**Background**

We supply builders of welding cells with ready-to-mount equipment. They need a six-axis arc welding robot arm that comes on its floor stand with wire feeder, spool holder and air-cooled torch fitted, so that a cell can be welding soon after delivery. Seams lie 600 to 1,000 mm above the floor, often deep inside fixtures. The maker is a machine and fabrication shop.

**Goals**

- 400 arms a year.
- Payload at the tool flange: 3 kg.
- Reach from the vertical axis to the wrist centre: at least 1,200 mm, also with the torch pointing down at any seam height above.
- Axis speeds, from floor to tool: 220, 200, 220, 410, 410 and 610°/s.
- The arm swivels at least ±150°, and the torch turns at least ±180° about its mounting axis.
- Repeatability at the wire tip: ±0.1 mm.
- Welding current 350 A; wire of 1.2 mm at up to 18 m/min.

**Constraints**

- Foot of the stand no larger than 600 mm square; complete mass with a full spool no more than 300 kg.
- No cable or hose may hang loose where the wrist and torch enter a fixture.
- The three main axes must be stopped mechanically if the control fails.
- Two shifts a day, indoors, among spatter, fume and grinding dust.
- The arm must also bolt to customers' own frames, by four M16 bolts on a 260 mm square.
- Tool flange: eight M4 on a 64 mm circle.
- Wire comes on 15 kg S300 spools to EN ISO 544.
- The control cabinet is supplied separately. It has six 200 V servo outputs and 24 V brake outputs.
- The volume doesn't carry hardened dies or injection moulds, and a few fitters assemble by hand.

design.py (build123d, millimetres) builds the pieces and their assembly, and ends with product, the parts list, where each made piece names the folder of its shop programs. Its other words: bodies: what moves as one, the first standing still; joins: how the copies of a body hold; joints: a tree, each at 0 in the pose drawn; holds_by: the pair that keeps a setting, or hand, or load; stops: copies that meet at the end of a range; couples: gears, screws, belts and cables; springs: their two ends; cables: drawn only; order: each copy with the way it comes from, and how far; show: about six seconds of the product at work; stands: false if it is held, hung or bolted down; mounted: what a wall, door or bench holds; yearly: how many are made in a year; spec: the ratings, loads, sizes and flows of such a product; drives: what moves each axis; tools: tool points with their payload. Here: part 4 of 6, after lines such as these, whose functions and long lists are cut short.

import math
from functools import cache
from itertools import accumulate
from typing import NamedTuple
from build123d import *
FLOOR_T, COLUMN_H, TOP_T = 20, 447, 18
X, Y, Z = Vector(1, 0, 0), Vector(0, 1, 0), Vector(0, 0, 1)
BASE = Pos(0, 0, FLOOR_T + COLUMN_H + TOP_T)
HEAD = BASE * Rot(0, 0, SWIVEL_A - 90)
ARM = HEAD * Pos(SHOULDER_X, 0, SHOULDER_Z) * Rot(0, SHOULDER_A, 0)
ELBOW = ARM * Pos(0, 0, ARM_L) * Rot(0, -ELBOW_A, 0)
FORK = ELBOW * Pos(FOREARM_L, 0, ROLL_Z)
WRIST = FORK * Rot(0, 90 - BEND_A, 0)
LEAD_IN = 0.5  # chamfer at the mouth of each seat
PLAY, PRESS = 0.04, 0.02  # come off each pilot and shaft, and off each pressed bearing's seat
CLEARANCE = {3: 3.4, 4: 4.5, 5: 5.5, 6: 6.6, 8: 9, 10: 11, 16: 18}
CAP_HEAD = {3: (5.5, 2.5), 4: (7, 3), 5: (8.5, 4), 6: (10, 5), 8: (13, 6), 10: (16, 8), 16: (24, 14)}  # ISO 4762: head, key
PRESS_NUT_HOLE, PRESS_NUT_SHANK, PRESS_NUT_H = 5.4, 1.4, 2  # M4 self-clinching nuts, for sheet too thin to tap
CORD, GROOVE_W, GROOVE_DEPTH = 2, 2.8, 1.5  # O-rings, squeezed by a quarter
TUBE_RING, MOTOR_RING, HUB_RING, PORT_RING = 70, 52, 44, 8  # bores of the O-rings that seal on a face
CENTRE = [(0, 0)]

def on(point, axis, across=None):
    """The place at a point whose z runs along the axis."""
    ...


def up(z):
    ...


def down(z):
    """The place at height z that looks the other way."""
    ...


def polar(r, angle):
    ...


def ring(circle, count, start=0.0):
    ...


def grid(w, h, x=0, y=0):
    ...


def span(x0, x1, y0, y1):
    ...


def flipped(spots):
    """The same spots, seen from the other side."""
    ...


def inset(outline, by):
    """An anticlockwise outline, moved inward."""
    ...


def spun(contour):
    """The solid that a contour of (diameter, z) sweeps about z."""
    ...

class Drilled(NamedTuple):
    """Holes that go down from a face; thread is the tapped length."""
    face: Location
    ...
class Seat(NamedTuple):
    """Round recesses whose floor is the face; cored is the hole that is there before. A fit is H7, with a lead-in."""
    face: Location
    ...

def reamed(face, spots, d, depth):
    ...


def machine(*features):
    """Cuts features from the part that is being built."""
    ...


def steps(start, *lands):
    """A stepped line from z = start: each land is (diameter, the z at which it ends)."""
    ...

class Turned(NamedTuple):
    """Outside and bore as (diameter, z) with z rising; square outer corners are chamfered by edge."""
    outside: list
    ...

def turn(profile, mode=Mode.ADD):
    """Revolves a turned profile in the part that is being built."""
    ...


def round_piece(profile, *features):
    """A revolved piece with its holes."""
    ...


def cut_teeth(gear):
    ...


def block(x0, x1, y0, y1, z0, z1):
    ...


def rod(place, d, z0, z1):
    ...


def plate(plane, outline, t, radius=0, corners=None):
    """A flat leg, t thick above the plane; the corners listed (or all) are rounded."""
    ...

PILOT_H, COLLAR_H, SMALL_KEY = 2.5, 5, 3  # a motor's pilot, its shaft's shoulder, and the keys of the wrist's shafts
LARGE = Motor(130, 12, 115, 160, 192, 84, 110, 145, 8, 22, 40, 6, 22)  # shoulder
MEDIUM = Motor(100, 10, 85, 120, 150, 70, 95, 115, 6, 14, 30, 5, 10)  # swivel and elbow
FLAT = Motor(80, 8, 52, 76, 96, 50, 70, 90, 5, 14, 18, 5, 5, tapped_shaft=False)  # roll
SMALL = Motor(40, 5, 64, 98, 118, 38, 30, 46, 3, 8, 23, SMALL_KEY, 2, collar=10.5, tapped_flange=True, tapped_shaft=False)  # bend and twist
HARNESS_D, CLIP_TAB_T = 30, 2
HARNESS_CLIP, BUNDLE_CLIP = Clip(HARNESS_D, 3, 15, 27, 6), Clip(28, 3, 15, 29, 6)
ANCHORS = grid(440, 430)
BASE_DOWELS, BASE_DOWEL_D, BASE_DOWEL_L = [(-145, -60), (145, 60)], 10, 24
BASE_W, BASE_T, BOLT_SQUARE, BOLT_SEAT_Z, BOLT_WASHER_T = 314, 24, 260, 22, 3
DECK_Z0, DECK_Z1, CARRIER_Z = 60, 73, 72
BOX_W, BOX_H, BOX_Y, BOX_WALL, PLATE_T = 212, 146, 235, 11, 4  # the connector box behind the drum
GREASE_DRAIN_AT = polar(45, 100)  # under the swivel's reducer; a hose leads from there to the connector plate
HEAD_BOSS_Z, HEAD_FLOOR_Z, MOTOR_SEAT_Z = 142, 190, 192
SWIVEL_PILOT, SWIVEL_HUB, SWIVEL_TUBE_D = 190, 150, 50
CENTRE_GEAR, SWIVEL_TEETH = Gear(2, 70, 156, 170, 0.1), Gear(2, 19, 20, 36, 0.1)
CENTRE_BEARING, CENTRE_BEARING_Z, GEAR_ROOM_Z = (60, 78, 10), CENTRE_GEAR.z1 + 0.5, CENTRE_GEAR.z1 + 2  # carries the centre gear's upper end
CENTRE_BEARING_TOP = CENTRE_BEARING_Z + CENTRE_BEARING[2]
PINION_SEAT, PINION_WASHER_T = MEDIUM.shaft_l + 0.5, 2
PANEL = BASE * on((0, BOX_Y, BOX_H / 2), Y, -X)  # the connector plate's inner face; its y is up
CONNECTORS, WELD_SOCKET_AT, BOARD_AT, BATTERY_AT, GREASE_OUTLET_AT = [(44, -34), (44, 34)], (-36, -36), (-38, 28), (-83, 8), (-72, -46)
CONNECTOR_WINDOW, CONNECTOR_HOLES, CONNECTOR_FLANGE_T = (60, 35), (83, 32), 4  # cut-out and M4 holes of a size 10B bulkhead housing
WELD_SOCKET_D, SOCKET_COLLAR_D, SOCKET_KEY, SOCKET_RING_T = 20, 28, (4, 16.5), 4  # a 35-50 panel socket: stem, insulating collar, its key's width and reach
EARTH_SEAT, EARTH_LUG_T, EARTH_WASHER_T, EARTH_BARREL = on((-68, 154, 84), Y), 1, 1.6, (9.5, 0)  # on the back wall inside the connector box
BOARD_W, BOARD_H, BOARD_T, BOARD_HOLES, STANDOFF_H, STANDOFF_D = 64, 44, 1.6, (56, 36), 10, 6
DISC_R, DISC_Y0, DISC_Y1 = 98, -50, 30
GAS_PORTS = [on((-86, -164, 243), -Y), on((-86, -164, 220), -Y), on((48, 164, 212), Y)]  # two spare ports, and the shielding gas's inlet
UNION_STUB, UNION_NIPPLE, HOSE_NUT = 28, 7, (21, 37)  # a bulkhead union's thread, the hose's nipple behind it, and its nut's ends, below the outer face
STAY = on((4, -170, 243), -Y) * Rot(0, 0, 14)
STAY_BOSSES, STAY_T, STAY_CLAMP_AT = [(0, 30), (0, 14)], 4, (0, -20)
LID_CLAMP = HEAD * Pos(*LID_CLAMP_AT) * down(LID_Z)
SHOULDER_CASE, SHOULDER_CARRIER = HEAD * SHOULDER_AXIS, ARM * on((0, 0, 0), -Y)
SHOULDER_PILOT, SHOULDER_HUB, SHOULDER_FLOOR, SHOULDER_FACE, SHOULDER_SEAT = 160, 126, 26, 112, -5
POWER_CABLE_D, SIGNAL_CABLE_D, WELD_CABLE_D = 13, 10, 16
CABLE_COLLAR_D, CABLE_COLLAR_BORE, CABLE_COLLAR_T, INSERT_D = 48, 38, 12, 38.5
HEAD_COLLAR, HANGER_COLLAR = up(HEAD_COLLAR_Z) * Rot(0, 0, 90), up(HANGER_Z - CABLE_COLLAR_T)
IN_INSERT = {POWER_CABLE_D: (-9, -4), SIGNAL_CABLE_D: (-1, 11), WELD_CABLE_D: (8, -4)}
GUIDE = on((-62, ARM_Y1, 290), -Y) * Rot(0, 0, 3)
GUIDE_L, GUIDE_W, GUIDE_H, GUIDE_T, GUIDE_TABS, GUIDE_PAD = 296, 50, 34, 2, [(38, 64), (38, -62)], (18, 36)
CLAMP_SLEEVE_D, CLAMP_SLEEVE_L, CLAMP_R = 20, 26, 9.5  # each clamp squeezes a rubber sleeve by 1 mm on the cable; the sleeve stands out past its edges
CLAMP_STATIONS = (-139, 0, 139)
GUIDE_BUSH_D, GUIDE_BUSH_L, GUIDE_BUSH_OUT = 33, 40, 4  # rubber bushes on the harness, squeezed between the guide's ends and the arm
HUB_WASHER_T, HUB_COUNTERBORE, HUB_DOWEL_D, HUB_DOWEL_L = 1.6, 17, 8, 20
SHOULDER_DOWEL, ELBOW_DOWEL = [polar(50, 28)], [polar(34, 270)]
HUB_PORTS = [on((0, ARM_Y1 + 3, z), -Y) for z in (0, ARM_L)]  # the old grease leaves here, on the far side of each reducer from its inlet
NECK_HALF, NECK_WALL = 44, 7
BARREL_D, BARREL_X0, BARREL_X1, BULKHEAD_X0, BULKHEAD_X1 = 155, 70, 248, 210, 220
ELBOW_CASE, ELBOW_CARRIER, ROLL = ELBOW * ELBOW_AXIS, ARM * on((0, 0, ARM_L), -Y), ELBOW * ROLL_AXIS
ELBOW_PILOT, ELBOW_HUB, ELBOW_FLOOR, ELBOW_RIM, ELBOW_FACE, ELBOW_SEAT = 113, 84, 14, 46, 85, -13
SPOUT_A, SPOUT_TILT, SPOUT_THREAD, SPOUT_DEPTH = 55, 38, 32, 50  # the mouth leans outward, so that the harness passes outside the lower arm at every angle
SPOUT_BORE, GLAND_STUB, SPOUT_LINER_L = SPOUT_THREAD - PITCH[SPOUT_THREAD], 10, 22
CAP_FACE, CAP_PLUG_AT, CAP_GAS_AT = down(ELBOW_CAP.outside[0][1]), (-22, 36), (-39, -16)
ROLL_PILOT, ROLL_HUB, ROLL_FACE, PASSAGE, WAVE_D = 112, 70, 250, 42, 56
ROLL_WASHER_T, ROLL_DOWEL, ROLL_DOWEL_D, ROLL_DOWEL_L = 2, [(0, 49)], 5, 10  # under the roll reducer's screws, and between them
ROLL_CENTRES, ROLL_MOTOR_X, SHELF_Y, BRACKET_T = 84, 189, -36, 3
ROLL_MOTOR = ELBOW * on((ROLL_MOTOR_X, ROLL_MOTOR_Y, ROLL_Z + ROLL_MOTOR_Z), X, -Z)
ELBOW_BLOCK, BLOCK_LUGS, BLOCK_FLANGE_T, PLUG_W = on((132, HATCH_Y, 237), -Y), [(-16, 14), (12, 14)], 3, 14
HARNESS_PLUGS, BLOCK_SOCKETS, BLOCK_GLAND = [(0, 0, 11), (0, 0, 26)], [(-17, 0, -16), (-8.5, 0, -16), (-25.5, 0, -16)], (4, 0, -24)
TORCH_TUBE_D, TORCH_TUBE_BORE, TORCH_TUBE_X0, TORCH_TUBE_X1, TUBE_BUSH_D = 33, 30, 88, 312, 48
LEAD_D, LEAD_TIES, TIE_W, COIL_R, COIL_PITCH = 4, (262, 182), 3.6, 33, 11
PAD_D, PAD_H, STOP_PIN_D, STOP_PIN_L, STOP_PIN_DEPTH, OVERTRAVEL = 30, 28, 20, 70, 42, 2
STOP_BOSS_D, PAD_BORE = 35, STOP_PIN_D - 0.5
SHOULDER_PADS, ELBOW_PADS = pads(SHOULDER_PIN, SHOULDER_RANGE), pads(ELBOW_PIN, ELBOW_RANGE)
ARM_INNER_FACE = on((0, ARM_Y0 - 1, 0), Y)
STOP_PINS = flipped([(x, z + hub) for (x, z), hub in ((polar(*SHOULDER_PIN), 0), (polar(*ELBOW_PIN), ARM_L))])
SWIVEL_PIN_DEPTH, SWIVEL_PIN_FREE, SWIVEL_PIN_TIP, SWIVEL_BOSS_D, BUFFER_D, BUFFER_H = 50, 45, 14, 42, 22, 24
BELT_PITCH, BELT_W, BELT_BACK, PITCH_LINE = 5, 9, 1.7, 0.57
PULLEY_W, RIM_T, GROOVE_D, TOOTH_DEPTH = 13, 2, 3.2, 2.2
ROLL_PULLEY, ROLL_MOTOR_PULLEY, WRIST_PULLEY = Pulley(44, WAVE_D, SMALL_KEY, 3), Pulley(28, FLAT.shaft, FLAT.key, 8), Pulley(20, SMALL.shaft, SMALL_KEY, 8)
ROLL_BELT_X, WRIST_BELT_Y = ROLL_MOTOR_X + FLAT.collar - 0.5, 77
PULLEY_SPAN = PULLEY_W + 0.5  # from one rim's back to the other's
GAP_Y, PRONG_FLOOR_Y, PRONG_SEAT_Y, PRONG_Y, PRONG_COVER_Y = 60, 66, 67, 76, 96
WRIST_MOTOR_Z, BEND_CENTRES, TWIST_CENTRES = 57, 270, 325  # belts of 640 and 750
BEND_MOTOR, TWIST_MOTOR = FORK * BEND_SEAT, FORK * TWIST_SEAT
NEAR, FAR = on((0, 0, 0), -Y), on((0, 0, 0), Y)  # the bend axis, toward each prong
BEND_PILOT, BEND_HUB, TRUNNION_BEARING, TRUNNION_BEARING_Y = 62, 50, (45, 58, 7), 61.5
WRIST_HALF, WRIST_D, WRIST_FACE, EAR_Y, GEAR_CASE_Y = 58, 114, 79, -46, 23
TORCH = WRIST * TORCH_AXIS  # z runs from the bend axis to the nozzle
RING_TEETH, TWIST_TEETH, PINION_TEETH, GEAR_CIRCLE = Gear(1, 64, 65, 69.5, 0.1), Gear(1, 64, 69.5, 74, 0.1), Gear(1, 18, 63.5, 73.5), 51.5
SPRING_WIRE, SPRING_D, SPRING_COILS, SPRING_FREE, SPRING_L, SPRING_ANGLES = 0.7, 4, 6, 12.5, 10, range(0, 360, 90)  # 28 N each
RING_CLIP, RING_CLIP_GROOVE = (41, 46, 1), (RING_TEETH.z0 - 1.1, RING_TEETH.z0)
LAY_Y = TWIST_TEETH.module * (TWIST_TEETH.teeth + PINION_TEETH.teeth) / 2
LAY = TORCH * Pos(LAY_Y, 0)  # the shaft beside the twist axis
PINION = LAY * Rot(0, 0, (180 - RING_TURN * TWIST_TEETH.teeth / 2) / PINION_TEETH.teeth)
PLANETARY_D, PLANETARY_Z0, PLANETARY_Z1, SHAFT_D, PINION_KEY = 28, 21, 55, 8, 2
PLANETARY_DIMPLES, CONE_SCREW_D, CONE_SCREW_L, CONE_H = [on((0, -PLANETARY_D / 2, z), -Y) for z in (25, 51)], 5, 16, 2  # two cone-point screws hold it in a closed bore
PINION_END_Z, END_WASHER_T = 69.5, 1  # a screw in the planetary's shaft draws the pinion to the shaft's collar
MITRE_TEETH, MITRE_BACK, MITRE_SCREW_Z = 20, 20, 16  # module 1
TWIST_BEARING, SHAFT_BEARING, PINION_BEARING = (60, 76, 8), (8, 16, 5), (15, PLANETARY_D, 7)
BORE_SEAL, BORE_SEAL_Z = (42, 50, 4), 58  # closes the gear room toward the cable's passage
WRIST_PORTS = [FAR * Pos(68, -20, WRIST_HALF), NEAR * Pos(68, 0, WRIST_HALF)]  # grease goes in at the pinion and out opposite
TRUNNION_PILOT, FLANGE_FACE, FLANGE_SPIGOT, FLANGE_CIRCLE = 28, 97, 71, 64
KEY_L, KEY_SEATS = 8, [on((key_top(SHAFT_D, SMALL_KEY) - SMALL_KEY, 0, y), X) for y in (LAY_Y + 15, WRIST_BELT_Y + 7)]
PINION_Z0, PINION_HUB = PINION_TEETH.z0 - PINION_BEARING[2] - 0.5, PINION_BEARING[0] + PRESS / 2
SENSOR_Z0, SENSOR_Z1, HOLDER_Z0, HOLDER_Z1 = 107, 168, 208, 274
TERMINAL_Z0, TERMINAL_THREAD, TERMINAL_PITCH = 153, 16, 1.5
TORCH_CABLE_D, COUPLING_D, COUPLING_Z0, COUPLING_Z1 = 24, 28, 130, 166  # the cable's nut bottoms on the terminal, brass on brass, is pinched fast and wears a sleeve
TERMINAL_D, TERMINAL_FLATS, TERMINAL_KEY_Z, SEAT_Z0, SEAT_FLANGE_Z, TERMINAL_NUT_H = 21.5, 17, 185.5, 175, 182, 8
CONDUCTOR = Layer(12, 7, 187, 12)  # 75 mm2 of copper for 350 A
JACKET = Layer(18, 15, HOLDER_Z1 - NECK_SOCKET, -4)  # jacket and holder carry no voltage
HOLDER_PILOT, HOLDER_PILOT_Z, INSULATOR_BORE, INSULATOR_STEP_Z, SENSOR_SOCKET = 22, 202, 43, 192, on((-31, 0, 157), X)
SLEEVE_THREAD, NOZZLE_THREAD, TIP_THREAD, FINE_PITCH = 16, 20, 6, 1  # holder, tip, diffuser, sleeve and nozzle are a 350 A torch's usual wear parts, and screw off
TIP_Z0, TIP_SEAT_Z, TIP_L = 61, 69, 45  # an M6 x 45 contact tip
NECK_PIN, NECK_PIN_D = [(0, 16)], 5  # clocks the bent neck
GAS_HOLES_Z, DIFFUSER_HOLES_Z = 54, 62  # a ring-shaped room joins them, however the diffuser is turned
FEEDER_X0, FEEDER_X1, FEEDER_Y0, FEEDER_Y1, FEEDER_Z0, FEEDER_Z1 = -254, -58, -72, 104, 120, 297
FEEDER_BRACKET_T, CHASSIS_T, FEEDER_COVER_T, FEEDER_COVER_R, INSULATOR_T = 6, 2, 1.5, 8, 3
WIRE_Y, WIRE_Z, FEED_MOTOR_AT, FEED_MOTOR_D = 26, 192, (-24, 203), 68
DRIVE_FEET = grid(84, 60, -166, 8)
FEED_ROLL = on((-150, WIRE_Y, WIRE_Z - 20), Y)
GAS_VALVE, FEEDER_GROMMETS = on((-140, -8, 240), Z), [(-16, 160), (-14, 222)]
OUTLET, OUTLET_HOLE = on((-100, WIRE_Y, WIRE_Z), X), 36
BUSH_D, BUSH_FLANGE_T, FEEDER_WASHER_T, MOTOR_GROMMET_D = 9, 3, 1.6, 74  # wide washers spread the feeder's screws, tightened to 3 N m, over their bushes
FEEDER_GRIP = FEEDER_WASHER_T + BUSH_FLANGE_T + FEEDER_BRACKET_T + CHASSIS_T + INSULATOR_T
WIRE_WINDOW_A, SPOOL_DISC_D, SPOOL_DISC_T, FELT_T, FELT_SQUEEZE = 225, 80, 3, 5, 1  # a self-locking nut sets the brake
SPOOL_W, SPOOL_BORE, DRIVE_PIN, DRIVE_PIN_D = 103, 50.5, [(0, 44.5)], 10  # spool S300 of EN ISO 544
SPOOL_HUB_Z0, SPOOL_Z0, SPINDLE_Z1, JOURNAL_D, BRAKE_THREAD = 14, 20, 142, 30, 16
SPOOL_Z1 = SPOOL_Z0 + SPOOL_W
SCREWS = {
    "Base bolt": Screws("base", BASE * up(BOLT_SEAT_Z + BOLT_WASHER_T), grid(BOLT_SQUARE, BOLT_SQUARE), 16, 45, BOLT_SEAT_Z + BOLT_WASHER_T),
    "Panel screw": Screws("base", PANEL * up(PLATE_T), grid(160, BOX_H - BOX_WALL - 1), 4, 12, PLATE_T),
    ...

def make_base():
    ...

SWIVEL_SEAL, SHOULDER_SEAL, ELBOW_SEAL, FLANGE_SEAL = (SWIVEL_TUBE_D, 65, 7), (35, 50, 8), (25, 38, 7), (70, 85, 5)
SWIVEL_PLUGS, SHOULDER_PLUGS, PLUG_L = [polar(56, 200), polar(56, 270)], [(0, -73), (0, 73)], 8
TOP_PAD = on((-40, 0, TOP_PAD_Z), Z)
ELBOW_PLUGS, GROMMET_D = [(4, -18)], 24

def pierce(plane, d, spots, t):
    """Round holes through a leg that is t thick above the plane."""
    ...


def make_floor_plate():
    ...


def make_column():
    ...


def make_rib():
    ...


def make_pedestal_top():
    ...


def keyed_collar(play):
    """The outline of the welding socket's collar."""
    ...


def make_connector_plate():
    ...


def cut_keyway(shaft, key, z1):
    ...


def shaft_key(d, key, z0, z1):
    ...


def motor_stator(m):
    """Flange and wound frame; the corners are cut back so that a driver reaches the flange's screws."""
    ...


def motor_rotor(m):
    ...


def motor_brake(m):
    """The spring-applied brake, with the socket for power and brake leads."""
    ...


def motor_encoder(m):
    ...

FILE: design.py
def make_large_brake():
    return motor_brake(LARGE)


def make_large_encoder():
    return motor_encoder(LARGE)


def make_medium_stator():
    return motor_stator(MEDIUM)


def make_medium_rotor():
    return motor_rotor(MEDIUM)


def make_medium_brake():
    return motor_brake(MEDIUM)


def make_medium_encoder():
    return motor_encoder(MEDIUM)


def make_flat_stator():
    return motor_stator(FLAT)


def make_flat_rotor():
    return motor_rotor(FLAT)


def make_flat_brake():
    return motor_brake(FLAT)


def make_flat_encoder():
    return motor_encoder(FLAT)


def make_small_stator():
    return motor_stator(SMALL)


def make_small_rotor():
    return motor_rotor(SMALL)


def make_small_brake():
    return motor_brake(SMALL)


def make_small_encoder():
    return motor_encoder(SMALL)


# ---------------------------------------------------------------- bought: reducers, each with its own output bearing and seal

SWIVEL_RING_Z, SHOULDER_RING_Z, ELBOW_RING_Z = HEAD_BOSS_Z + 2.6, 41, 36


def grooved(pilot, z, end):
    """The lands of a pilot with an O-ring's groove at z."""
    return (pilot - PLAY, z - GROOVE_W / 2), (pilot - 2 * GROOVE_DEPTH, z + GROOVE_W / 2), (pilot - PLAY, end)


def make_swivel_reducer_case():
    outside = steps(84, (182, HEAD_BOSS_Z - 16), (222, HEAD_BOSS_Z), *grooved(SWIVEL_PILOT, SWIVEL_RING_Z, 147.5))
    return round_piece(Turned(outside, steps(84, (130.1, 147.5))), SCREWS["Swivel case screw"].holes(HEAD))


def make_swivel_reducer_carrier():
    profile = Turned(steps(CARRIER_Z, (SWIVEL_HUB - PLAY, 83.5), (130, 147)), steps(CARRIER_Z, (SWIVEL_TUBE_D + 0.1, 98.9), (72.2, 112.1), (66, 147)), LEAD_IN)
    return round_piece(profile, SCREWS["Swivel carrier screw"].threads(BASE), Drilled(up(147), [GREASE_DRAIN_AT], 7, 147 - CARRIER_Z))


def make_swivel_centre_gear():
    with BuildPart() as gear:
        journal = (CENTRE_BEARING[0] + 5, CENTRE_BEARING_Z), (CENTRE_BEARING[0], CENTRE_BEARING_TOP)
        turn(Turned(steps(99, (72, 112), (65.9, CENTRE_GEAR.z0), (CENTRE_GEAR.tip, CENTRE_GEAR.z1), *journal), steps(99, (54, CENTRE_BEARING_TOP))))
        cut_teeth(CENTRE_GEAR)
    return gear.part


def make_shoulder_reducer_case():
    outside = steps(32, *grooved(SHOULDER_PILOT, SHOULDER_RING_Z, -DISC_Y0), (189, 20 - DISC_Y0), (146, 104))
    return round_piece(Turned(outside, steps(32, (118.1, 104))), SCREWS["Shoulder case screw"].holes(SHOULDER_CASE))


def make_shoulder_reducer_carrier():
    profile = Turned(steps(33, (118, 104.5), (SHOULDER_HUB - PLAY, SHOULDER_FACE)), steps(33, (38, 43), (20.2, SHOULDER_FACE)), LEAD_IN)
    return round_piece(profile, SCREWS["Shoulder hub screw"].threads(SHOULDER_CARRIER), reamed(up(SHOULDER_FACE), SHOULDER_DOWEL, HUB_DOWEL_D + PLAY / 2, HUB_DOWEL_L / 2 + 1))


def input_gear(m, sleeve, stem):
    """A cycloidal reducer's input gear, bored and keyed for the motor's shaft."""
    end = m.shaft_l + 40
    with BuildPart() as gear:
        turn(Turned(steps(COLLAR_H + 1, (sleeve, m.shaft_l + 5), (stem, end)), steps(COLLAR_H + 1, (m.shaft, m.shaft_l), (CLEARANCE[5], end)), LEAD_IN))
        cut_keyway(m.shaft, m.key, m.shaft_l)
    return gear.part


def make_shoulder_input_gear():
    return input_gear(LARGE, SHOULDER_SEAL[0], 20)


def make_elbow_reducer_case():
    outside = steps(24, *grooved(ELBOW_PILOT, ELBOW_RING_Z, ELBOW_RIM), (133, ELBOW_RIM + 15), (108, 78.5))
    return round_piece(Turned(outside, steps(24, (80.1, 78.5))), SCREWS["Elbow case screw"].holes(ELBOW_CASE))


def make_elbow_reducer_carrier():
    profile = Turned(steps(25, (80, 79), (ELBOW_HUB - PLAY, ELBOW_FACE)), steps(25, (28, 30), (14.2, ELBOW_FACE)), LEAD_IN)
    return round_piece(profile, SCREWS["Elbow hub screw"].threads(ELBOW_CARRIER), reamed(up(ELBOW_FACE), ELBOW_DOWEL, HUB_DOWEL_D + PLAY / 2, HUB_DOWEL_L / 2 + 1))


def make_elbow_input_gear():
    return input_gear(MEDIUM, ELBOW_SEAL[0], 14)


def make_roll_reducer_case():
    profile = Turned(steps(BULKHEAD_X0 - 1, (76, BULKHEAD_X1), (ROLL_PILOT - PLAY, 237.5)), steps(BULKHEAD_X0 - 1, (WAVE_D + 0.1, 226), (84.1, 237.5)), LEAD_IN)
    return round_piece(profile, SCREWS["Roll case screw"].threads(ROLL), reamed(down(BULKHEAD_X1), flipped(ROLL_DOWEL), ROLL_DOWEL_D + PLAY / 2, ROLL_DOWEL_L / 2 + 1))


def make_roll_flexspline():
    profile = Turned(steps(226.5, (84, ROLL_FACE - 12), (140, ROLL_FACE), (ROLL_HUB - PLAY, ROLL_FACE + 3)), steps(226.5, (78.2, 236), (46, ROLL_FACE + 3)))
    return round_piece(profile, SCREWS["Fork screw"].holes(ROLL))


def make_roll_wave_generator():
    with BuildPart() as shaft:
        seat = ROLL_BELT_X + PULLEY_W
        turn(Turned(steps(ROLL_BELT_X, (WAVE_D - PLAY, seat), (WAVE_D + 4, seat + 2), (WAVE_D - PLAY, 227.5), (78, 235.5)), steps(ROLL_BELT_X, (48, 235.5))))
        shaft_key(WAVE_D, SMALL_KEY, ROLL_BELT_X + 1, seat - 1)
    return shaft.part


def make_bend_reducer_case():
    profile = Turned(steps(GAP_Y, (BEND_PILOT - PLAY, PRONG_SEAT_Y), (80, PRONG_SEAT_Y + 5), (54, 76)), steps(GAP_Y, (BEND_HUB + 0.06, 70), (SHAFT_D + 3.1, 76)))
    return round_piece(profile, SCREWS["Bend case screw"].holes(FORK * NEAR))


def make_bend_flexspline():
    profile = Turned(steps(WRIST_HALF - 6, (TRUNNION_PILOT - PLAY, WRIST_HALF - 2), (BEND_HUB - PLAY, 69.5)), steps(WRIST_HALF - 6, (10, 61), (32.2, 69.5)))
    return round_piece(profile, SCREWS["Bend hub screw"].threads(WRIST * NEAR))


def make_bend_wave_generator():
    with BuildPart() as shaft:
        turn(Turned(steps(62, (32, 69), (SHAFT_D + 3, WRIST_BELT_Y), (SHAFT_D - 0.01, WRIST_BELT_Y + PULLEY_W))))
        shaft_key(SHAFT_D, SMALL_KEY, WRIST_BELT_Y + 2, WRIST_BELT_Y + PULLEY_W - 1)
    return shaft.part


def make_planetary_case():
    with BuildPart() as case:
        turn(Turned(steps(PLANETARY_Z0, (PLANETARY_D - PLAY / 2, PLANETARY_Z1))))
        turn(Turned(steps(PLANETARY_Z0, (SHAFT_D + 3.1, 27), (22.1, 49), (SHAFT_D + 3.1, PLANETARY_Z1)), edge=0), Mode.SUBTRACT)
        add([cone_point().moved(dimple) for dimple in PLANETARY_DIMPLES], mode=Mode.SUBTRACT)
    return case.part


def make_planetary_input():
    with BuildPart() as shaft:
        turn(Turned(steps(9, (SHAFT_D - 0.01, MITRE_BACK), (SHAFT_D + 3, 27.5), (22, 37))))
        shaft_key(SHAFT_D, SMALL_KEY, MITRE_BACK - 1 - KEY_L, MITRE_BACK - 1)
    return shaft.part


def make_planetary_output():
    end = PINION_END_Z - 0.5
    with BuildPart() as shaft:
        turn(Turned(steps(37.5, (22, 48.5), (SHAFT_D + 3, PINION_Z0), (SHAFT_D - PLAY / 2, end))))
        shaft_key(SHAFT_D, PINION_KEY, PINION_Z0 + 1, end - 1)
        machine(SCREWS["Pinion end screw"].threads(PINION))
    return shaft.part


@cache
def make_mitre_gear():
    """Its cone's apex is the origin."""
    flank = [(-1.25, 0.45), (-0.6, 0.62), (0, 0.84), (0.5, 1.06), (1.1, 1.4)]  # height over the pitch cone, half the gap
    gap = [Vector(10 + h / math.sqrt(2), w, 10 - h / math.sqrt(2)) for h, w in flank + flipped(flank)[::-1]]
    with BuildPart() as gear:
        turn(Turned([(12, 7.6), (14.6, 6.3), (21.4, 9.3), (16, 12), (16, 19.5), (10.4, 19.5), (10.4, MITRE_BACK)], steps(7.6, (SHAFT_D, MITRE_BACK)), 0))
        with PolarLocations(0, MITRE_TEETH, 180 / MITRE_TEETH):
            add(Solid.make_loft([Wire.make_polygon([p * size for p in gap]) for size in (0.6, 1.1)]), mode=Mode.SUBTRACT)
        cut_keyway(SHAFT_D, SMALL_KEY, MITRE_BACK)
        add(rod(on((0, 0, MITRE_SCREW_Z), X), 3, 0, 9), mode=Mode.SUBTRACT)
    return gear.part


# ---------------------------------------------------------------- bought: belts, bearings and seals

RINGS = {"Swivel": SWIVEL_PILOT - 2 * GROOVE_DEPTH, "Shoulder": SHOULDER_PILOT - 2 * GROOVE_DEPTH, "Elbow": ELBOW_PILOT - 2 * GROOVE_DEPTH,
         "Tube": TUBE_RING, "Motor": MOTOR_RING, "Hub": HUB_RING, "Port": PORT_RING}


def belt(first, second, centres):
    """A belt's back, on two pulleys along x; its teeth are left undrawn."""
    angle = math.degrees(math.acos((first.tip - second.tip) / 2 / centres))
    with BuildPart() as band:
        with BuildSketch(Plane.XY.offset((PULLEY_SPAN - BELT_W) / 2)):
            for grown, mode in ((BELT_BACK, Mode.ADD), (0, Mode.SUBTRACT)):
                with BuildLine():
                    a = CenterArc((0, 0), first.tip / 2 + grown, angle, 360 - 2 * angle)
                    b = CenterArc((centres, 0), second.tip / 2 + grown, -angle, 2 * angle)
                    Line(a @ 1, b @ 0)
                    Line(b @ 1, a @ 0)
                make_face(mode=mode)
        extrude(amount=BELT_W)
    return band.part


def make_roll_belt():
    return belt(ROLL_PULLEY, ROLL_MOTOR_PULLEY, ROLL_CENTRES)


def make_bend_belt():
    return belt(WRIST_PULLEY, WRIST_PULLEY, BEND_CENTRES)


def make_twist_belt():
    return belt(WRIST_PULLEY, WRIST_PULLEY, TWIST_CENTRES)


def washer(bore, outside, width, edge=0.0):
    return round_piece(Turned(steps(0, (outside, width)), steps(0, (bore, width)), edge))


def inner_ring(bore, outside, width):
    return washer(bore, bore + (outside - bore) / 3 - 0.06, width)


def outer_ring(bore, outside, width):
    """The outer ring with the rolling elements and shields."""
    third = (outside - bore) / 3
    return round_piece(Turned(steps(0, (outside, width)), steps(0, (outside - 0.75 * third, 0.3), (bore + third + 0.04, width - 0.3), (outside - 0.75 * third, width)), 0))


def lip_seal(shaft, outside, width):
    lip = [(shaft + 1, 0), (shaft + 1, width - 3), (shaft, width - 2), (shaft, width - 1), (shaft + 4, width - 1), (shaft + 4, 1.5), (outside - 3, 1.5), (outside - 3, width)]
    return round_piece(Turned(steps(0, (outside, width)), lip, 0))


def o_ring(bore):
    with BuildPart() as seal:
        Torus((bore + CORD) / 2, CORD / 2)
    return seal.part


def make_trunnion_bearing_inner():
    return inner_ring(*TRUNNION_BEARING)


def make_trunnion_bearing_outer():
    return outer_ring(*TRUNNION_BEARING)


def make_shaft_bearing_inner():
    return inner_ring(*SHAFT_BEARING)


def make_shaft_bearing_outer():
    return outer_ring(*SHAFT_BEARING)


def make_twist_bearing_inner():
    return inner_ring(*TWIST_BEARING)


def make_twist_bearing_outer():
    return outer_ring(*TWIST_BEARING)


def make_centre_bearing_inner():
    return inner_ring(*CENTRE_BEARING)


def make_centre_bearing_outer():
    return outer_ring(*CENTRE_BEARING)


def make_pinion_bearing_inner():
    return inner_ring(*PINION_BEARING)


def make_pinion_bearing_outer():
    return outer_ring(*PINION_BEARING)


def make_bore_seal():
    return lip_seal(*BORE_SEAL)


def make_mitre_cap():
    return round_piece(Turned(steps(0, (TRUNNION_PILOT, 4))), Seat(up(1.5), CENTRE, TRUNNION_PILOT - 4, 3))


def make_swivel_seal():
    return lip_seal(*SWIVEL_SEAL)


def make_shoulder_seal():
    return lip_seal(*SHOULDER_SEAL)


def make_elbow_seal():
    return lip_seal(*ELBOW_SEAL)


def make_flange_seal():
    return lip_seal(*FLANGE_SEAL)


def make_swivel_ring():
    return o_ring(RINGS["Swivel"])


def make_shoulder_ring():
    return o_ring(RINGS["Shoulder"])


def make_elbow_ring():
    return o_ring(RINGS["Elbow"])


def make_tube_ring():
    return o_ring(TUBE_RING)


def make_motor_ring():
    return o_ring(MOTOR_RING)


def make_port_ring():
    return o_ring(PORT_RING)


def make_hub_ring():
    return o_ring(HUB_RING)


# ---------------------------------------------------------------- bought: fasteners

def hexagon(across, z0, z1, mode=Mode.ADD):
    with BuildSketch(Plane.XY.offset(z0)) as section:
        RegularPolygon(across / 2, 6, major_radius=False)
    extrude(section.sketch, z1 - z0, mode=mode)


@cache
def cap_screw(d, length):
    head, key = CAP_HEAD[d]
    with BuildPart() as screw:
        turn(Turned([(0.8 * d, -length), *steps(0.1 * d - length, (d, 0), (head, 0.9 * d)), (0.9 * head, d)], edge=0))
        hexagon(key, 0.45 * d, d, Mode.SUBTRACT)
    return screw.part


def screws(name):
    return [place * cap_screw(SCREWS[name].d, SCREWS[name].length) for place in SCREWS[name].places()]


def set_screw(d, length):
    with BuildPart() as screw:
        turn(Turned(steps(-length, (d, 0))))
        hexagon(d / 2, -d / 2, 0, Mode.SUBTRACT)
    return screw.part


def nut(d, across, height):
    with BuildPart() as body:
        hexagon(across, 0, height)
        pierce(Plane.XY, d, CENTRE, height)
    return body.part


def make_short_set_screw():
    return set_screw(3, ROLL_PULLEY.screw_l)


def make_long_set_screw():
    return set_screw(3, WRIST_PULLEY.screw_l)


def make_grease_plug():
    return set_screw(8, PLUG_L)


def cone_point():
    return spun([(0, -CONE_H), (CONE_SCREW_D - 2 * CONE_H, -CONE_H), (CONE_SCREW_D, 0), (0, 0)])


def make_planetary_screw():
    top = CONE_SCREW_L - CONE_H
    with BuildPart() as screw:
        add([cone_point(), rod(Pos(), CONE_SCREW_D, 0, top)])
        hexagon(CONE_SCREW_D / 2, top - 3, top, Mode.SUBTRACT)
    return screw.part


def make_base_washer():
    return washer(17, 30, BOLT_WASHER_T)


def make_earth_washer():
    return washer(6.4, 12, EARTH_WASHER_T)


def make_earth_lug():
    with BuildPart() as lug:
        add([rod(Pos(), 12, 0, EARTH_LUG_T), block(0, 7.5, -2, 2, 0, EARTH_LUG_T), block(6.5, 7.5, -2, 2, 0, 6), rod(Pos(*EARTH_BARREL), 6, 4, 14)])
        pierce(Plane.XY, 6.4, CENTRE, EARTH_LUG_T)
    return lug.part


@cache
def make_roll_washer():
    return washer(5.3, 15, ROLL_WASHER_T)


def make_pinion_end_washer():
    return washer(3.2, 10, END_WASHER_T)


def make_ring_clip():
    with BuildPart() as clip:
        add(washer(*RING_CLIP))
        add(block(-RING_CLIP[1], 0, -2, 2, 0, RING_CLIP[2]), mode=Mode.SUBTRACT)
    return clip.part


def make_pinion_washer():
    return washer(5.5, 18, PINION_WASHER_T)


@cache
def make_hub_washer():
    return washer(8.4, 16, HUB_WASHER_T)


def make_feeder_washer():
    return washer(6.4, 18, FEEDER_WASHER_T)


def make_brake_nut():
    return nut(BRAKE_THREAD, 24, 10.5)


def make_terminal_nut():
    return nut(TERMINAL_THREAD, 22, TERMINAL_NUT_H)


def make_shaft_key():
    with BuildPart() as key:
        with BuildSketch():
            SlotOverall(KEY_L, SMALL_KEY, 90)
        extrude(amount=SMALL_KEY)
    return key.part


def make_clamp_nut():
    return nut(4, 7, 3.2)


@cache
def make_press_nut():
    return round_piece(Turned(steps(-PRESS_NUT_SHANK, (PRESS_NUT_HOLE + PRESS, 0), (7.9, PRESS_NUT_H)), steps(-PRESS_NUT_SHANK, (4, PRESS_NUT_H)), 0))


def make_stop_bush():
    return washer(PAD_BORE, PAD_D, PAD_H, 1)

def dowel(d, length):
    return round_piece(Turned(steps(0, (d, length)), edge=LEAD_IN))


def make_stop_pin():
    return dowel(STOP_PIN_D, STOP_PIN_L)


def make_swivel_buffer():
    return washer(SWIVEL_PIN_TIP - 0.5, BUFFER_D, BUFFER_H, 1)


def make_roll_dowel():
    return dowel(ROLL_DOWEL_D, ROLL_DOWEL_L)


def make_base_dowel():
    return dowel(BASE_DOWEL_D, BASE_DOWEL_L)


def make_hub_dowel():
    return dowel(HUB_DOWEL_D, HUB_DOWEL_L)


def make_drive_pin():
    return dowel(DRIVE_PIN_D, 20)


def make_flange_pin():
    return round_piece(Turned(steps(0, (4, 10))))


def make_neck_pin():
    return round_piece(Turned(steps(0, (NECK_PIN_D, 10))))


def make_anchor():
    """The part of a floor anchor that stands above the concrete, with its nut and washer."""
    with BuildPart() as anchor:
        turn(Turned(steps(0, (16, FLOOR_T), (32, FLOOR_T + 3), (16, 66)), edge=1))
        hexagon(24, FLOOR_T + 3, FLOOR_T + 17)
    return anchor.part


def make_eye_bolt():
    with BuildPart() as eye:
        turn(Turned([*steps(-17, (10, 0), (25, 4)), (14, 9)], edge=0))
        with Locations(on((0, 0, 22.5), Y)):
            Torus(17.5, 5)
    return eye.part


def make_standoff():
    with BuildPart() as post:
        hexagon(STANDOFF_D, 0, STANDOFF_H)
        add(rod(Pos(), 3, -PLATE_T, 0))
        add(rod(Pos(), 3, 3, STANDOFF_H), mode=Mode.SUBTRACT)
    return post.part


def make_feeder_bush():
    depth = FEEDER_GRIP - FEEDER_WASHER_T - 0.5
    return round_piece(Turned(steps(-depth, (BUSH_D, -BUSH_FLANGE_T), (24, 0)), steps(-depth, (6.2, 0)), 0))


def make_spool_knob():
    with BuildPart() as knob:
        turn(Turned(steps(-20, (8, 0), (24, 12), (50, 26)), edge=1))
        add([rod(Pos(*spot), 18, 12, 26) for spot in ring(58, 5)], mode=Mode.SUBTRACT)
    return knob.part


# ---------------------------------------------------------------- bought: electrics, gas and wire

def bulkhead_connector(coding):
    """A bulkhead housing of size 10B with its insert and two locking levers; coding places its keys."""
    with BuildPart() as housing:
        with BuildSketch(Plane.XY.offset(14)):
            RectangleRounded(100, 57, 5)
            RectangleRounded(94, 49, 2, mode=Mode.SUBTRACT)
            Rectangle(28, 57, mode=Mode.SUBTRACT)
        extrude(amount=10)
        add([rod(on((x, 0, 19), Y), 6, -26, 26) for x in (-20, 20)])
        plate(Plane.XY, grid(93, 43), CONNECTOR_FLANGE_T, 5)
        plate(Plane.XY, grid(73, 43), 28, 5)
        plate(Plane.XY.offset(-20), grid(CONNECTOR_WINDOW[0] - 1, CONNECTOR_WINDOW[1] - 1), 20, 4)
        add(block(-32, 32, -17, 17, 12, 28), mode=Mode.SUBTRACT)
        add([block(x - 3, x + 3, 12, 18, 11, 27) for x in coding])
        pierce(Plane.XY, CLEARANCE[4], grid(*CONNECTOR_HOLES), CONNECTOR_FLANGE_T)
    return housing.part


def make_base_connector():
    return bulkhead_connector([-22])


def make_signal_connector():
    return bulkhead_connector([4, 22])


def make_welding_socket():
    return round_piece(Turned(steps(-20, (WELD_SOCKET_D, 4), (26, 19)), edge=0), Seat(up(2), CENTRE, 13, 20))


def make_socket_shell():
    with BuildPart() as shell:
        turn(Turned(steps(0, (38, 22)), edge=1))
        extrude(keyed_collar(0), 0.3 - PLATE_T)
        turn(Turned(steps(-PLATE_T, (WELD_SOCKET_D, 4), (26, 22)), edge=0), Mode.SUBTRACT)
    return shell.part


def make_socket_ring():
    return washer(WELD_SOCKET_D + 0.2, 38, SOCKET_RING_T)


def make_socket_nut():
    return nut(WELD_SOCKET_D, 27, 6)


def make_battery():
    """A sleeved cell of size AA."""
    with BuildPart() as cell:
        add(rod(on((0, 0, 11.75), Y), 14.5, -25.25, 25.25))
    return cell.part


def make_battery_holder():
    with BuildPart() as holder:
        plate(Plane.XY, grid(18, 78), 3, 4)
        plate(Plane.XY, grid(18, 56), 15, 3)
        add(make_battery(), mode=Mode.SUBTRACT)
        pierce(Plane.XY, CLEARANCE[3], SCREWS["Battery screw"].spots, 3)
    return holder.part


def make_head_plug_block():
    with BuildPart() as plugs:
        plate(Plane.XY, grid(30, 144), 5, 6)
        plate(Plane.XY, grid(30, 112), 38, 3)
        add([block(14, 20, y - 8, y + 8, z - 8, z + 8) for y in (-9, 9, 27, 45) for z in (10, 28)] + [block(14, 20, -54, -20, 2, 36)])
        pierce(Plane.XY, CLEARANCE[5], SCREWS["Head block screw"].spots, 5)
    return plugs.part


def loop_clip(clip):
    bundle = on(clip.centre, Y)
    with BuildPart() as loop:
        plate(Plane.XY, span(-clip.reach, clip.width / 2, -clip.width / 2, clip.width / 2), CLIP_TAB_T, 3, (1, 2))
        add(rod(bundle, clip.d + 2 * clip.wall - 0.2, -clip.width / 2, clip.width / 2))
        add(rod(bundle, clip.d, -clip.width, clip.width), mode=Mode.SUBTRACT)
        pierce(Plane.XY, CLEARANCE[clip.screw], CENTRE, CLIP_TAB_T)
    return loop.part


def make_harness_clip():
    return loop_clip(HARNESS_CLIP)


def make_bundle_clip():
    return loop_clip(BUNDLE_CLIP)


def make_collar_insert():
    """A round insert with a hole for each cable."""
    with BuildPart() as insert:
        add(rod(Pos(), INSERT_D, 0, CABLE_COLLAR_T))
        for d, spot in IN_INSERT.items():
            pierce(Plane.XY, d, [spot], CABLE_COLLAR_T)
    return insert.part


def make_elbow_plug_block():
    """With its plugs in place: the harness's two in front, those for the elbow motor and the feeder behind."""
    half = PLUG_W / 2
    with BuildPart() as plugs:
        plate(Plane.XY, span(-30, 30, -8, 20), BLOCK_FLANGE_T, 8, (2, 3))
        add([block(-30, 30, -8, 8, -10, 0), block(PLUG_W, 30, -8, 8, 0, 34)])
        add([block(x, x + PLUG_W, y - half, y + half, z - half, z + half) for x, y, z in HARNESS_PLUGS])
        add([block(x - 4, x + 4, y - 5, y + 5, z, 0) for x, y, z in BLOCK_SOCKETS])
        add(rod(Pos(*BLOCK_GLAND[:2]), PLUG_W, BLOCK_GLAND[2], 0))
        pierce(Plane.XY, CLEARANCE[4], BLOCK_LUGS, BLOCK_FLANGE_T)
    return plugs.part


def make_lead_tie():
    """Drawn tight round the torch tube and the wrist's leads."""
    rise = (PASSAGE - TORCH_TUBE_D) / 2
    with BuildPart() as tie:
        with BuildSketch():
            with Locations((0, -TORCH_TUBE_D / 2 - 2)):
                Rectangle(5, 4.5)
            with Locations((0, rise / 2)):
                SlotCenterToCenter(rise, TORCH_TUBE_D + 2, 90)
                SlotCenterToCenter(rise, TORCH_TUBE_D, 90, mode=Mode.SUBTRACT)
        extrude(amount=TIE_W)
    return tie.part


def make_clamp_sleeve():
    return washer(WELD_CABLE_D, CLAMP_SLEEVE_D, CLAMP_SLEEVE_L)


def make_guide_bush():
    return washer(HARNESS_D, GUIDE_BUSH_D, GUIDE_BUSH_L)


FEED_THROUGH_OUT = on((0, 0, 24), Vector(polar(1, -38)), Z)


def make_feed_through():
    with BuildPart() as elbow:
        turn(Turned(steps(-24, (20, 0), (38, 8), (32, 40)), edge=1.5))
        add(rod(FEED_THROUGH_OUT, 23, 0, 24))
    return elbow.part


def hose_fitting(across, stem, length, stub=10, stub_l=12):
    """A brass fitting with a threaded stub."""
    with BuildPart() as fitting:
        turn(Turned(steps(-stub_l, (stub, 0), (stem - 2, length / 2), (stem, length)), edge=0.8))
        hexagon(across, 0, length / 3)
        add(rod(Pos(), stub / 2, -stub_l, length), mode=Mode.SUBTRACT)
    return fitting.part


def make_gas_fitting():
    return hose_fitting(17, 15, 18)


def make_bulkhead_union():
    """A hose socket outside the wall, and a nipple inside it."""
    end = -UNION_STUB - UNION_NIPPLE
    with BuildPart() as union:
        add(hose_fitting(17, 15, 18, stub_l=UNION_STUB))
        turn(Turned([(4, end), (4.8, end + 2), *steps(end + 2, (4.2, -UNION_STUB), (7, 2 - UNION_STUB))], steps(end, (3, 2 - UNION_STUB)), 0))
    return union.part


def make_hose_nut():
    """Squeezes the 6 mm hose on the union's nipple."""
    top, end = HOSE_NUT
    with BuildPart() as cap:
        hexagon(12, -end, -top)
        turn(Turned(steps(-end, (6, -UNION_STUB - 2), (10, -top)), edge=0), Mode.SUBTRACT)
    return cap.part


def make_gas_union():
    return hose_fitting(22, 15, 36, 18.5, 10)


def make_drain_fitting():
    return hose_fitting(12, 11, 15, 8, 10)


def make_drain_cap():
    with BuildPart() as cap:
        hexagon(13, 0, 10)
        pierce(Plane.XY, 8, CENTRE, 8)
    return cap.part


def make_conduit_fitting():
    return hose_fitting(19, 20, 74)


def make_feeder_plug():
    """A keyed round plug, mated with its panel socket."""
    return round_piece(Turned(steps(-12, (12, 0), (23, 6), (19, 10), (25, 22), (20, 34), (14, 42)), edge=0.8))


def make_harness_gland():
    """Its nut grips the end of the harness's sleeve; only the leads pass the thread."""
    return round_piece(Turned(steps(-GLAND_STUB, (SPOUT_THREAD, 0), (40, 6), (37, 9), (42, 22)), steps(-GLAND_STUB, (26, 4), (HARNESS_D, 22)), 0.8))


def make_spout_liner():
    """Pressed in ahead of the gland, it keeps the leads off the bore's edge."""
    return washer(27, SPOUT_BORE + 0.1, SPOUT_LINER_L, 0.5)


def grommet(wall, hole=GROMMET_D, bore=18):
    return round_piece(Turned(steps(-wall - 2, (hole + 3, -wall), (hole, 0), (hole + 5, 2)), steps(-wall - 2, (bore, 2)), 0.5))


def make_motor_grommet():
    return grommet(CHASSIS_T, MOTOR_GROMMET_D, FEED_MOTOR_D)


def make_elbow_grommet():
    return grommet(NECK_WALL)


def make_feeder_grommet():
    return grommet(CHASSIS_T)


def make_wire_drive():
    """Motor and worm gear; they carry no welding voltage."""
    floor, motor = FEEDER_Z0 + CHASSIS_T + INSULATOR_T, on((0, *FEED_MOTOR_AT), X)
    with BuildPart() as drive:
        plate(Plane.XY.offset(floor), inset(DRIVE_FEET, -9), 20, 5)
        add(block(-217, -115, -60, WIRE_Y - 18, floor + 20, 240))
        add(spun([(0, -356), (FEED_MOTOR_D - 12, -356), *steps(-350, (FEED_MOTOR_D, -334), (FEED_MOTOR_D - 3, -276), (FEED_MOTOR_D, -217)), (0, -217)]).moved(motor))
        add([rod(motor * Pos(*spot), 8, -356, -276) for spot in ring(FEED_MOTOR_D - 2, 2, 140)], mode=Mode.SUBTRACT)  # channels of its tie bolts
        add([rod(FEED_ROLL, 10.1, -30, 0), rod(GAS_VALVE, 10, -12, 0)], mode=Mode.SUBTRACT)
        machine(SCREWS["Feeder screw"].threads(ELBOW))
    return drive.part


def make_roll_plate():
    """The wire drive's insulating front, with the pressure roll and the wire's guides: it holds all that is live."""
    line = on((0, WIRE_Y, WIRE_Z), X)
    with BuildPart() as front:
        add(block(-217, -115, WIRE_Y - 18, WIRE_Y - 8, 146, 240))
        add([block(x0, x1, WIRE_Y - 18, WIRE_Y + 14, WIRE_Z - 14, WIRE_Z + 14) for x0, x1 in ((-217, -190), (-126, -100))])
        add([rod(line, 15, -276, -216), rod(FEED_ROLL * Pos(0, -40), 38, -9, 6)])
        add([rod(line, 3, -276, -100), rod(OUTLET, 16, -16, 0), rod(FEED_ROLL, 10.1, -30, 0)], mode=Mode.SUBTRACT)
    return front.part


def make_feed_roll():
    return round_piece(Turned([*steps(-29, (10, -6), (40, -0.8)), (38.4, 0), *steps(0.8, (40, 6), (16, 12))]))


def make_torch_connector():
    """The feeder's outlet, with the lug for the welding cable and a push-in port for the gas."""
    with BuildPart() as outlet:
        turn(Turned(steps(-12, (16, 0), (22, 48), (30, 76), (36, 96)), edge=1))
        add([rod(on((0, 0, 60), -X), 20, 0, 26), rod(on((0, 0, 20), Y), 9, 0, 16)])
        add([rod(Pos(), 5, -12, 96), rod(on((0, 0, 20), Y), 4, 0, 16)], mode=Mode.SUBTRACT)
    return outlet.part


def make_connector_shell():
    """Covers the outlet through the feeder's wall and over the lug."""
    with BuildPart() as shell:
        turn(Turned(steps(28, (OUTLET_HOLE - 1, 76)), edge=1))
        add(rod(on((0, 0, 60), -X), 25, 0, 26))
        add([make_torch_connector(), rod(Pos(), 20, 28, 76)], mode=Mode.SUBTRACT)
    return shell.part


def make_outlet_boot():
    """Stretched over the outlet's nut, from the shell to the torch cable's sheath."""
    return round_piece(Turned([*steps(73, (41, 96)), (29, 101)], steps(73, (OUTLET_HOLE - 1.4, 76), (35.6, 96), (TORCH_CABLE_D, 101)), 0))


def make_gas_valve():
    with BuildPart() as valve:
        turn(Turned(steps(-9, (10, 0), (22, 16), (30, 46)), edge=1))
        add([rod(on((0, 0, 8), port), 9, 0, 24) for port in (X, Y)])
    return valve.part


def make_shock_sensor():
    bore = steps(SENSOR_Z0, (50, SENSOR_Z0 + 2.5), (PASSAGE, SENSOR_Z1 - 2.5), (50, SENSOR_Z1))
    holding = SCREWS["Sensor screw"]
    with BuildPart() as sensor:
        turn(Turned([*steps(SENSOR_Z0, (102, 130), (99, 132)), (101, 132), (97, SENSOR_Z1)], bore, LEAD_IN))
        machine(holding.holes(TORCH), holding.sinks(TORCH, 50), SCREWS["Insulator screw"].threads(TORCH), *[Seat(Rot(0, 0, 45 * k) * on((49, 0, 124), X), CENTRE, 5, 3) for k in range(8)])
        add(block(-40, 0, -10, 10, 144, SENSOR_Z1), mode=Mode.SUBTRACT)  # a finger's pocket round its keyed socket
        add(rod(SENSOR_SOCKET, 9, -10, 0))
    return sensor.part


def make_cable_coupling():
    bore = steps(COUPLING_Z0, (CONDUCTOR.bore, TERMINAL_Z0 - GROOVE_DEPTH), (PORT_RING + 2 * CORD, TERMINAL_Z0), (TERMINAL_THREAD, COUPLING_Z1))
    pinch = SCREWS["Coupling screw"]
    with BuildPart() as coupling:
        turn(Turned(steps(COUPLING_Z0, (26, TERMINAL_Z0 - 3), (COUPLING_D, COUPLING_Z1)), bore))
        add([block(-15, 15, y, y + 4, COUPLING_Z0 + 8, TERMINAL_Z0 - 3) for y in (-15, 11)], mode=Mode.SUBTRACT)  # spanner flats
        add([block(0, 17, -0.5, 0.5, COUPLING_Z1 - 10, COUPLING_Z1), block(0, 17, -17, 17, COUPLING_Z1 - 10, COUPLING_Z1 - 9)], mode=Mode.SUBTRACT)
        machine(pinch.holes(TORCH)._replace(depth=2.2), pinch.sinks(TORCH, 10, 5.8), pinch.threads(TORCH))
    return coupling.part


def make_coupling_sleeve():
    """Covers the live brass from the cable's sheath to the terminal's seat."""
    start = COUPLING_Z0 - 6
    return round_piece(Turned(steps(start, (COUPLING_D + 3.6, SEAT_Z0 + 2)), steps(start, (COUPLING_D - 0.4, SEAT_Z0 + 2)), 0))


def spanner_flats(across, z0, z1):
    add([block(-10, 10, y, y + 5, z0, z1) for y in (-across / 2 - 5, across / 2)], mode=Mode.SUBTRACT)


def make_tip_holder():
    """It bottoms on the conductor's end."""
    bore = steps(1, (CONDUCTOR.d, CONDUCTOR.end), (CONDUCTOR.bore, 30), (5.5, TIP_Z0 - 1), (TIP_THREAD, TIP_SEAT_Z))
    with BuildPart() as holder:
        turn(Turned(steps(1, (SLEEVE_THREAD, 28), (12, 50), (10, TIP_SEAT_Z)), bore, 0.1))
        spanner_flats(10, 36, 46)
        machine(Drilled(on((5, 0, GAS_HOLES_Z), X), CENTRE, 3, 10.5))
    return holder.part


def make_contact_tip():
    """A cone leads the wire from the liner into its bore."""
    end = TIP_Z0 + TIP_L
    with BuildPart() as tip:
        turn(Turned([*steps(TIP_Z0, (TIP_THREAD, TIP_SEAT_Z), (9, end - 10)), (5, end)], [(3.6, TIP_Z0), (1.4, TIP_Z0 + 3), (1.4, end)], 0.1))
        spanner_flats(7, 78, 88)
    return tip.part


def make_neck_sleeve():
    return round_piece(Turned(steps(-15, (23, 17), (NOZZLE_THREAD, 30)), steps(-15, (JACKET.d + 0.2, JACKET.end), (SLEEVE_THREAD, 30))))


def make_nozzle_seat():
    return round_piece(Turned(steps(17, (25, 35), (NOZZLE_THREAD, 52)), steps(17, (NOZZLE_THREAD, 32), (15, 52))))


def make_nozzle():
    """Its shoulder holds the diffuser's collar on the seat."""
    return round_piece(Turned([*steps(35, (24, 92)), (18, 108)], [*steps(35, (NOZZLE_THREAD + 0.5, 37), (NOZZLE_THREAD, 54.5), (18.5, 57.1), (16.6, 90)), (15, 101), (15, 108)], 0.1))


def make_diffuser():
    return round_piece(Turned(steps(52, (18.2, 57), (14.6, 72)), steps(52, (12.2, 67), (10.2, 72))), Drilled(on((8, 0, DIFFUSER_HOLES_Z), X), CENTRE, 3, 16))


def make_spool():
    outside = steps(SPOOL_Z0, (300, SPOOL_Z0 + 5), (276, SPOOL_Z1 - 5), (300, SPOOL_Z1))
    return round_piece(Turned(outside, steps(SPOOL_Z0, (SPOOL_BORE, SPOOL_Z1)), 1), Drilled(down(SPOOL_Z0), flipped(DRIVE_PIN), DRIVE_PIN_D + 0.5, 20))


def make_spool_brake():
    return washer(BRAKE_THREAD, SPOOL_DISC_D + 10, FELT_T)


# ---------------------------------------------------------------- assembly

WRIST_PULLEYS = [FORK * NEAR * up(WRIST_BELT_Y), BEND_MOTOR * down(WRIST_BELT_Y + PULLEY_SPAN - PRONG_SEAT_Y),
                 WRIST * FAR * up(WRIST_BELT_Y), TWIST_MOTOR * down(WRIST_BELT_Y + PULLEY_SPAN - PRONG_SEAT_Y)]
ROLL_PULLEYS = [ROLL * up(ROLL_BELT_X), ROLL_MOTOR * down(ROLL_BELT_X + PULLEY_SPAN - ROLL_MOTOR_X)]
MITRES = [LAY * Rot(0, 0, 180 / MITRE_TEETH), WRIST * FAR * up(LAY_Y)]
SHAFT_BEARINGS = [WRIST * FAR * up(y) for y in (LAY_Y + MITRE_BACK, WRIST_BELT_Y - SHAFT_BEARING[2])]
GREASE_PLUGS = [*[HEAD * Pos(*spot, HEAD_FLOOR_Z) for spot in SWIVEL_PLUGS], *[SHOULDER_CASE * down(SHOULDER_SEAT) * Pos(*spot) for spot in SHOULDER_PLUGS],
                *[ELBOW * TOP_PAD * Pos(*spot) for spot in ELBOW_PLUGS], *[ARM * port for port in HUB_PORTS], *[WRIST * port for port in WRIST_PORTS]]
STOP_PADS = [face * Pos(*spot) for face, spots in ((ARM * ARM_INNER_FACE, STOP_PINS), (SHOULDER_CASE * up(-DISC_Y0), SHOULDER_PADS), (ELBOW_CASE * up(ELBOW_RIM), ELBOW_PADS)) for spot in spots]
HUB_DOWELS = [SHOULDER_CARRIER * Pos(*SHOULDER_DOWEL[0], SHOULDER_FACE), ELBOW_CARRIER * Pos(*ELBOW_DOWEL[0], ELBOW_FACE)]
GUIDE_BUSHES = [ARM * GUIDE * on((0, end * (GUIDE_L / 2 + GUIDE_BUSH_OUT), (GUIDE_H - GUIDE_T) / 2), Y * -end) for end in (-1, 1)]
PRESS_NUTS = [place for name in ("Guide clamp", "Rear wall", "Near feeder", "Far feeder") for place in SCREWS[f"{name} screw"].nuts()]
CLAMPS = [*[ARM * GUIDE * Pos(0, y, GUIDE_H) for y in CLAMP_STATIONS], HEAD * STAY * Pos(*STAY_CLAMP_AT, STAY_T) * Rot(0, 0, 90), LID_CLAMP]
CABLE_COLLARS = [BASE * HANGER_COLLAR, HEAD * HEAD_COLLAR]
UNIONS = [HEAD * GAS_PORTS[2], ROLL * CAP_FACE * Pos(*CAP_GAS_AT)]
GEAR_SPRINGS = [TORCH * Rot(0, 0, a) * on((GEAR_CIRCLE / 2, -SPRING_L / 2, RING_TEETH.z1), Y) for a in SPRING_ANGLES]

if __name__ == "__main__":
    assembly = Compound(children=[
        Pos() * make_floor_plate(),  # Floor plate-1
        up(FLOOR_T) * make_column(),  # Column-1
        *[up(FLOOR_T) * Rot(0, 0, 90 * k) * make_rib() for k in range(4)],  # Rib
        BASE * make_pedestal_top(),  # Pedestal top-1
        *[Pos(*spot) * make_anchor() for spot in ANCHORS],  # Anchor
        *[BASE * Pos(*spot, -BASE_DOWEL_L / 2) * make_base_dowel() for spot in BASE_DOWELS],  # Base dowel
        BASE * make_base(),  # Base-1
        *[place * up(-BOLT_WASHER_T) * make_base_washer() for place in SCREWS["Base bolt"].places()],  # Base washer
        BASE * EARTH_SEAT * make_earth_lug(),  # Earth lug-1
        BASE * EARTH_SEAT * up(EARTH_LUG_T) * make_earth_washer(),  # Earth washer-1
        PANEL * make_connector_plate(),  # Connector plate-1
        PANEL * Pos(*CONNECTORS[0], PLATE_T) * make_base_connector(),  # Base connector-1
        PANEL * Pos(*CONNECTORS[1], PLATE_T) * make_signal_connector(),  # Signal connector-1
        PANEL * Pos(*WELD_SOCKET_AT, PLATE_T) * make_welding_socket(),  # Welding socket-1
        PANEL * Pos(*WELD_SOCKET_AT, PLATE_T) * make_socket_shell(),  # Socket shell-1
        PANEL * Pos(*WELD_SOCKET_AT) * down(0) * make_socket_ring(),  # Socket ring-1
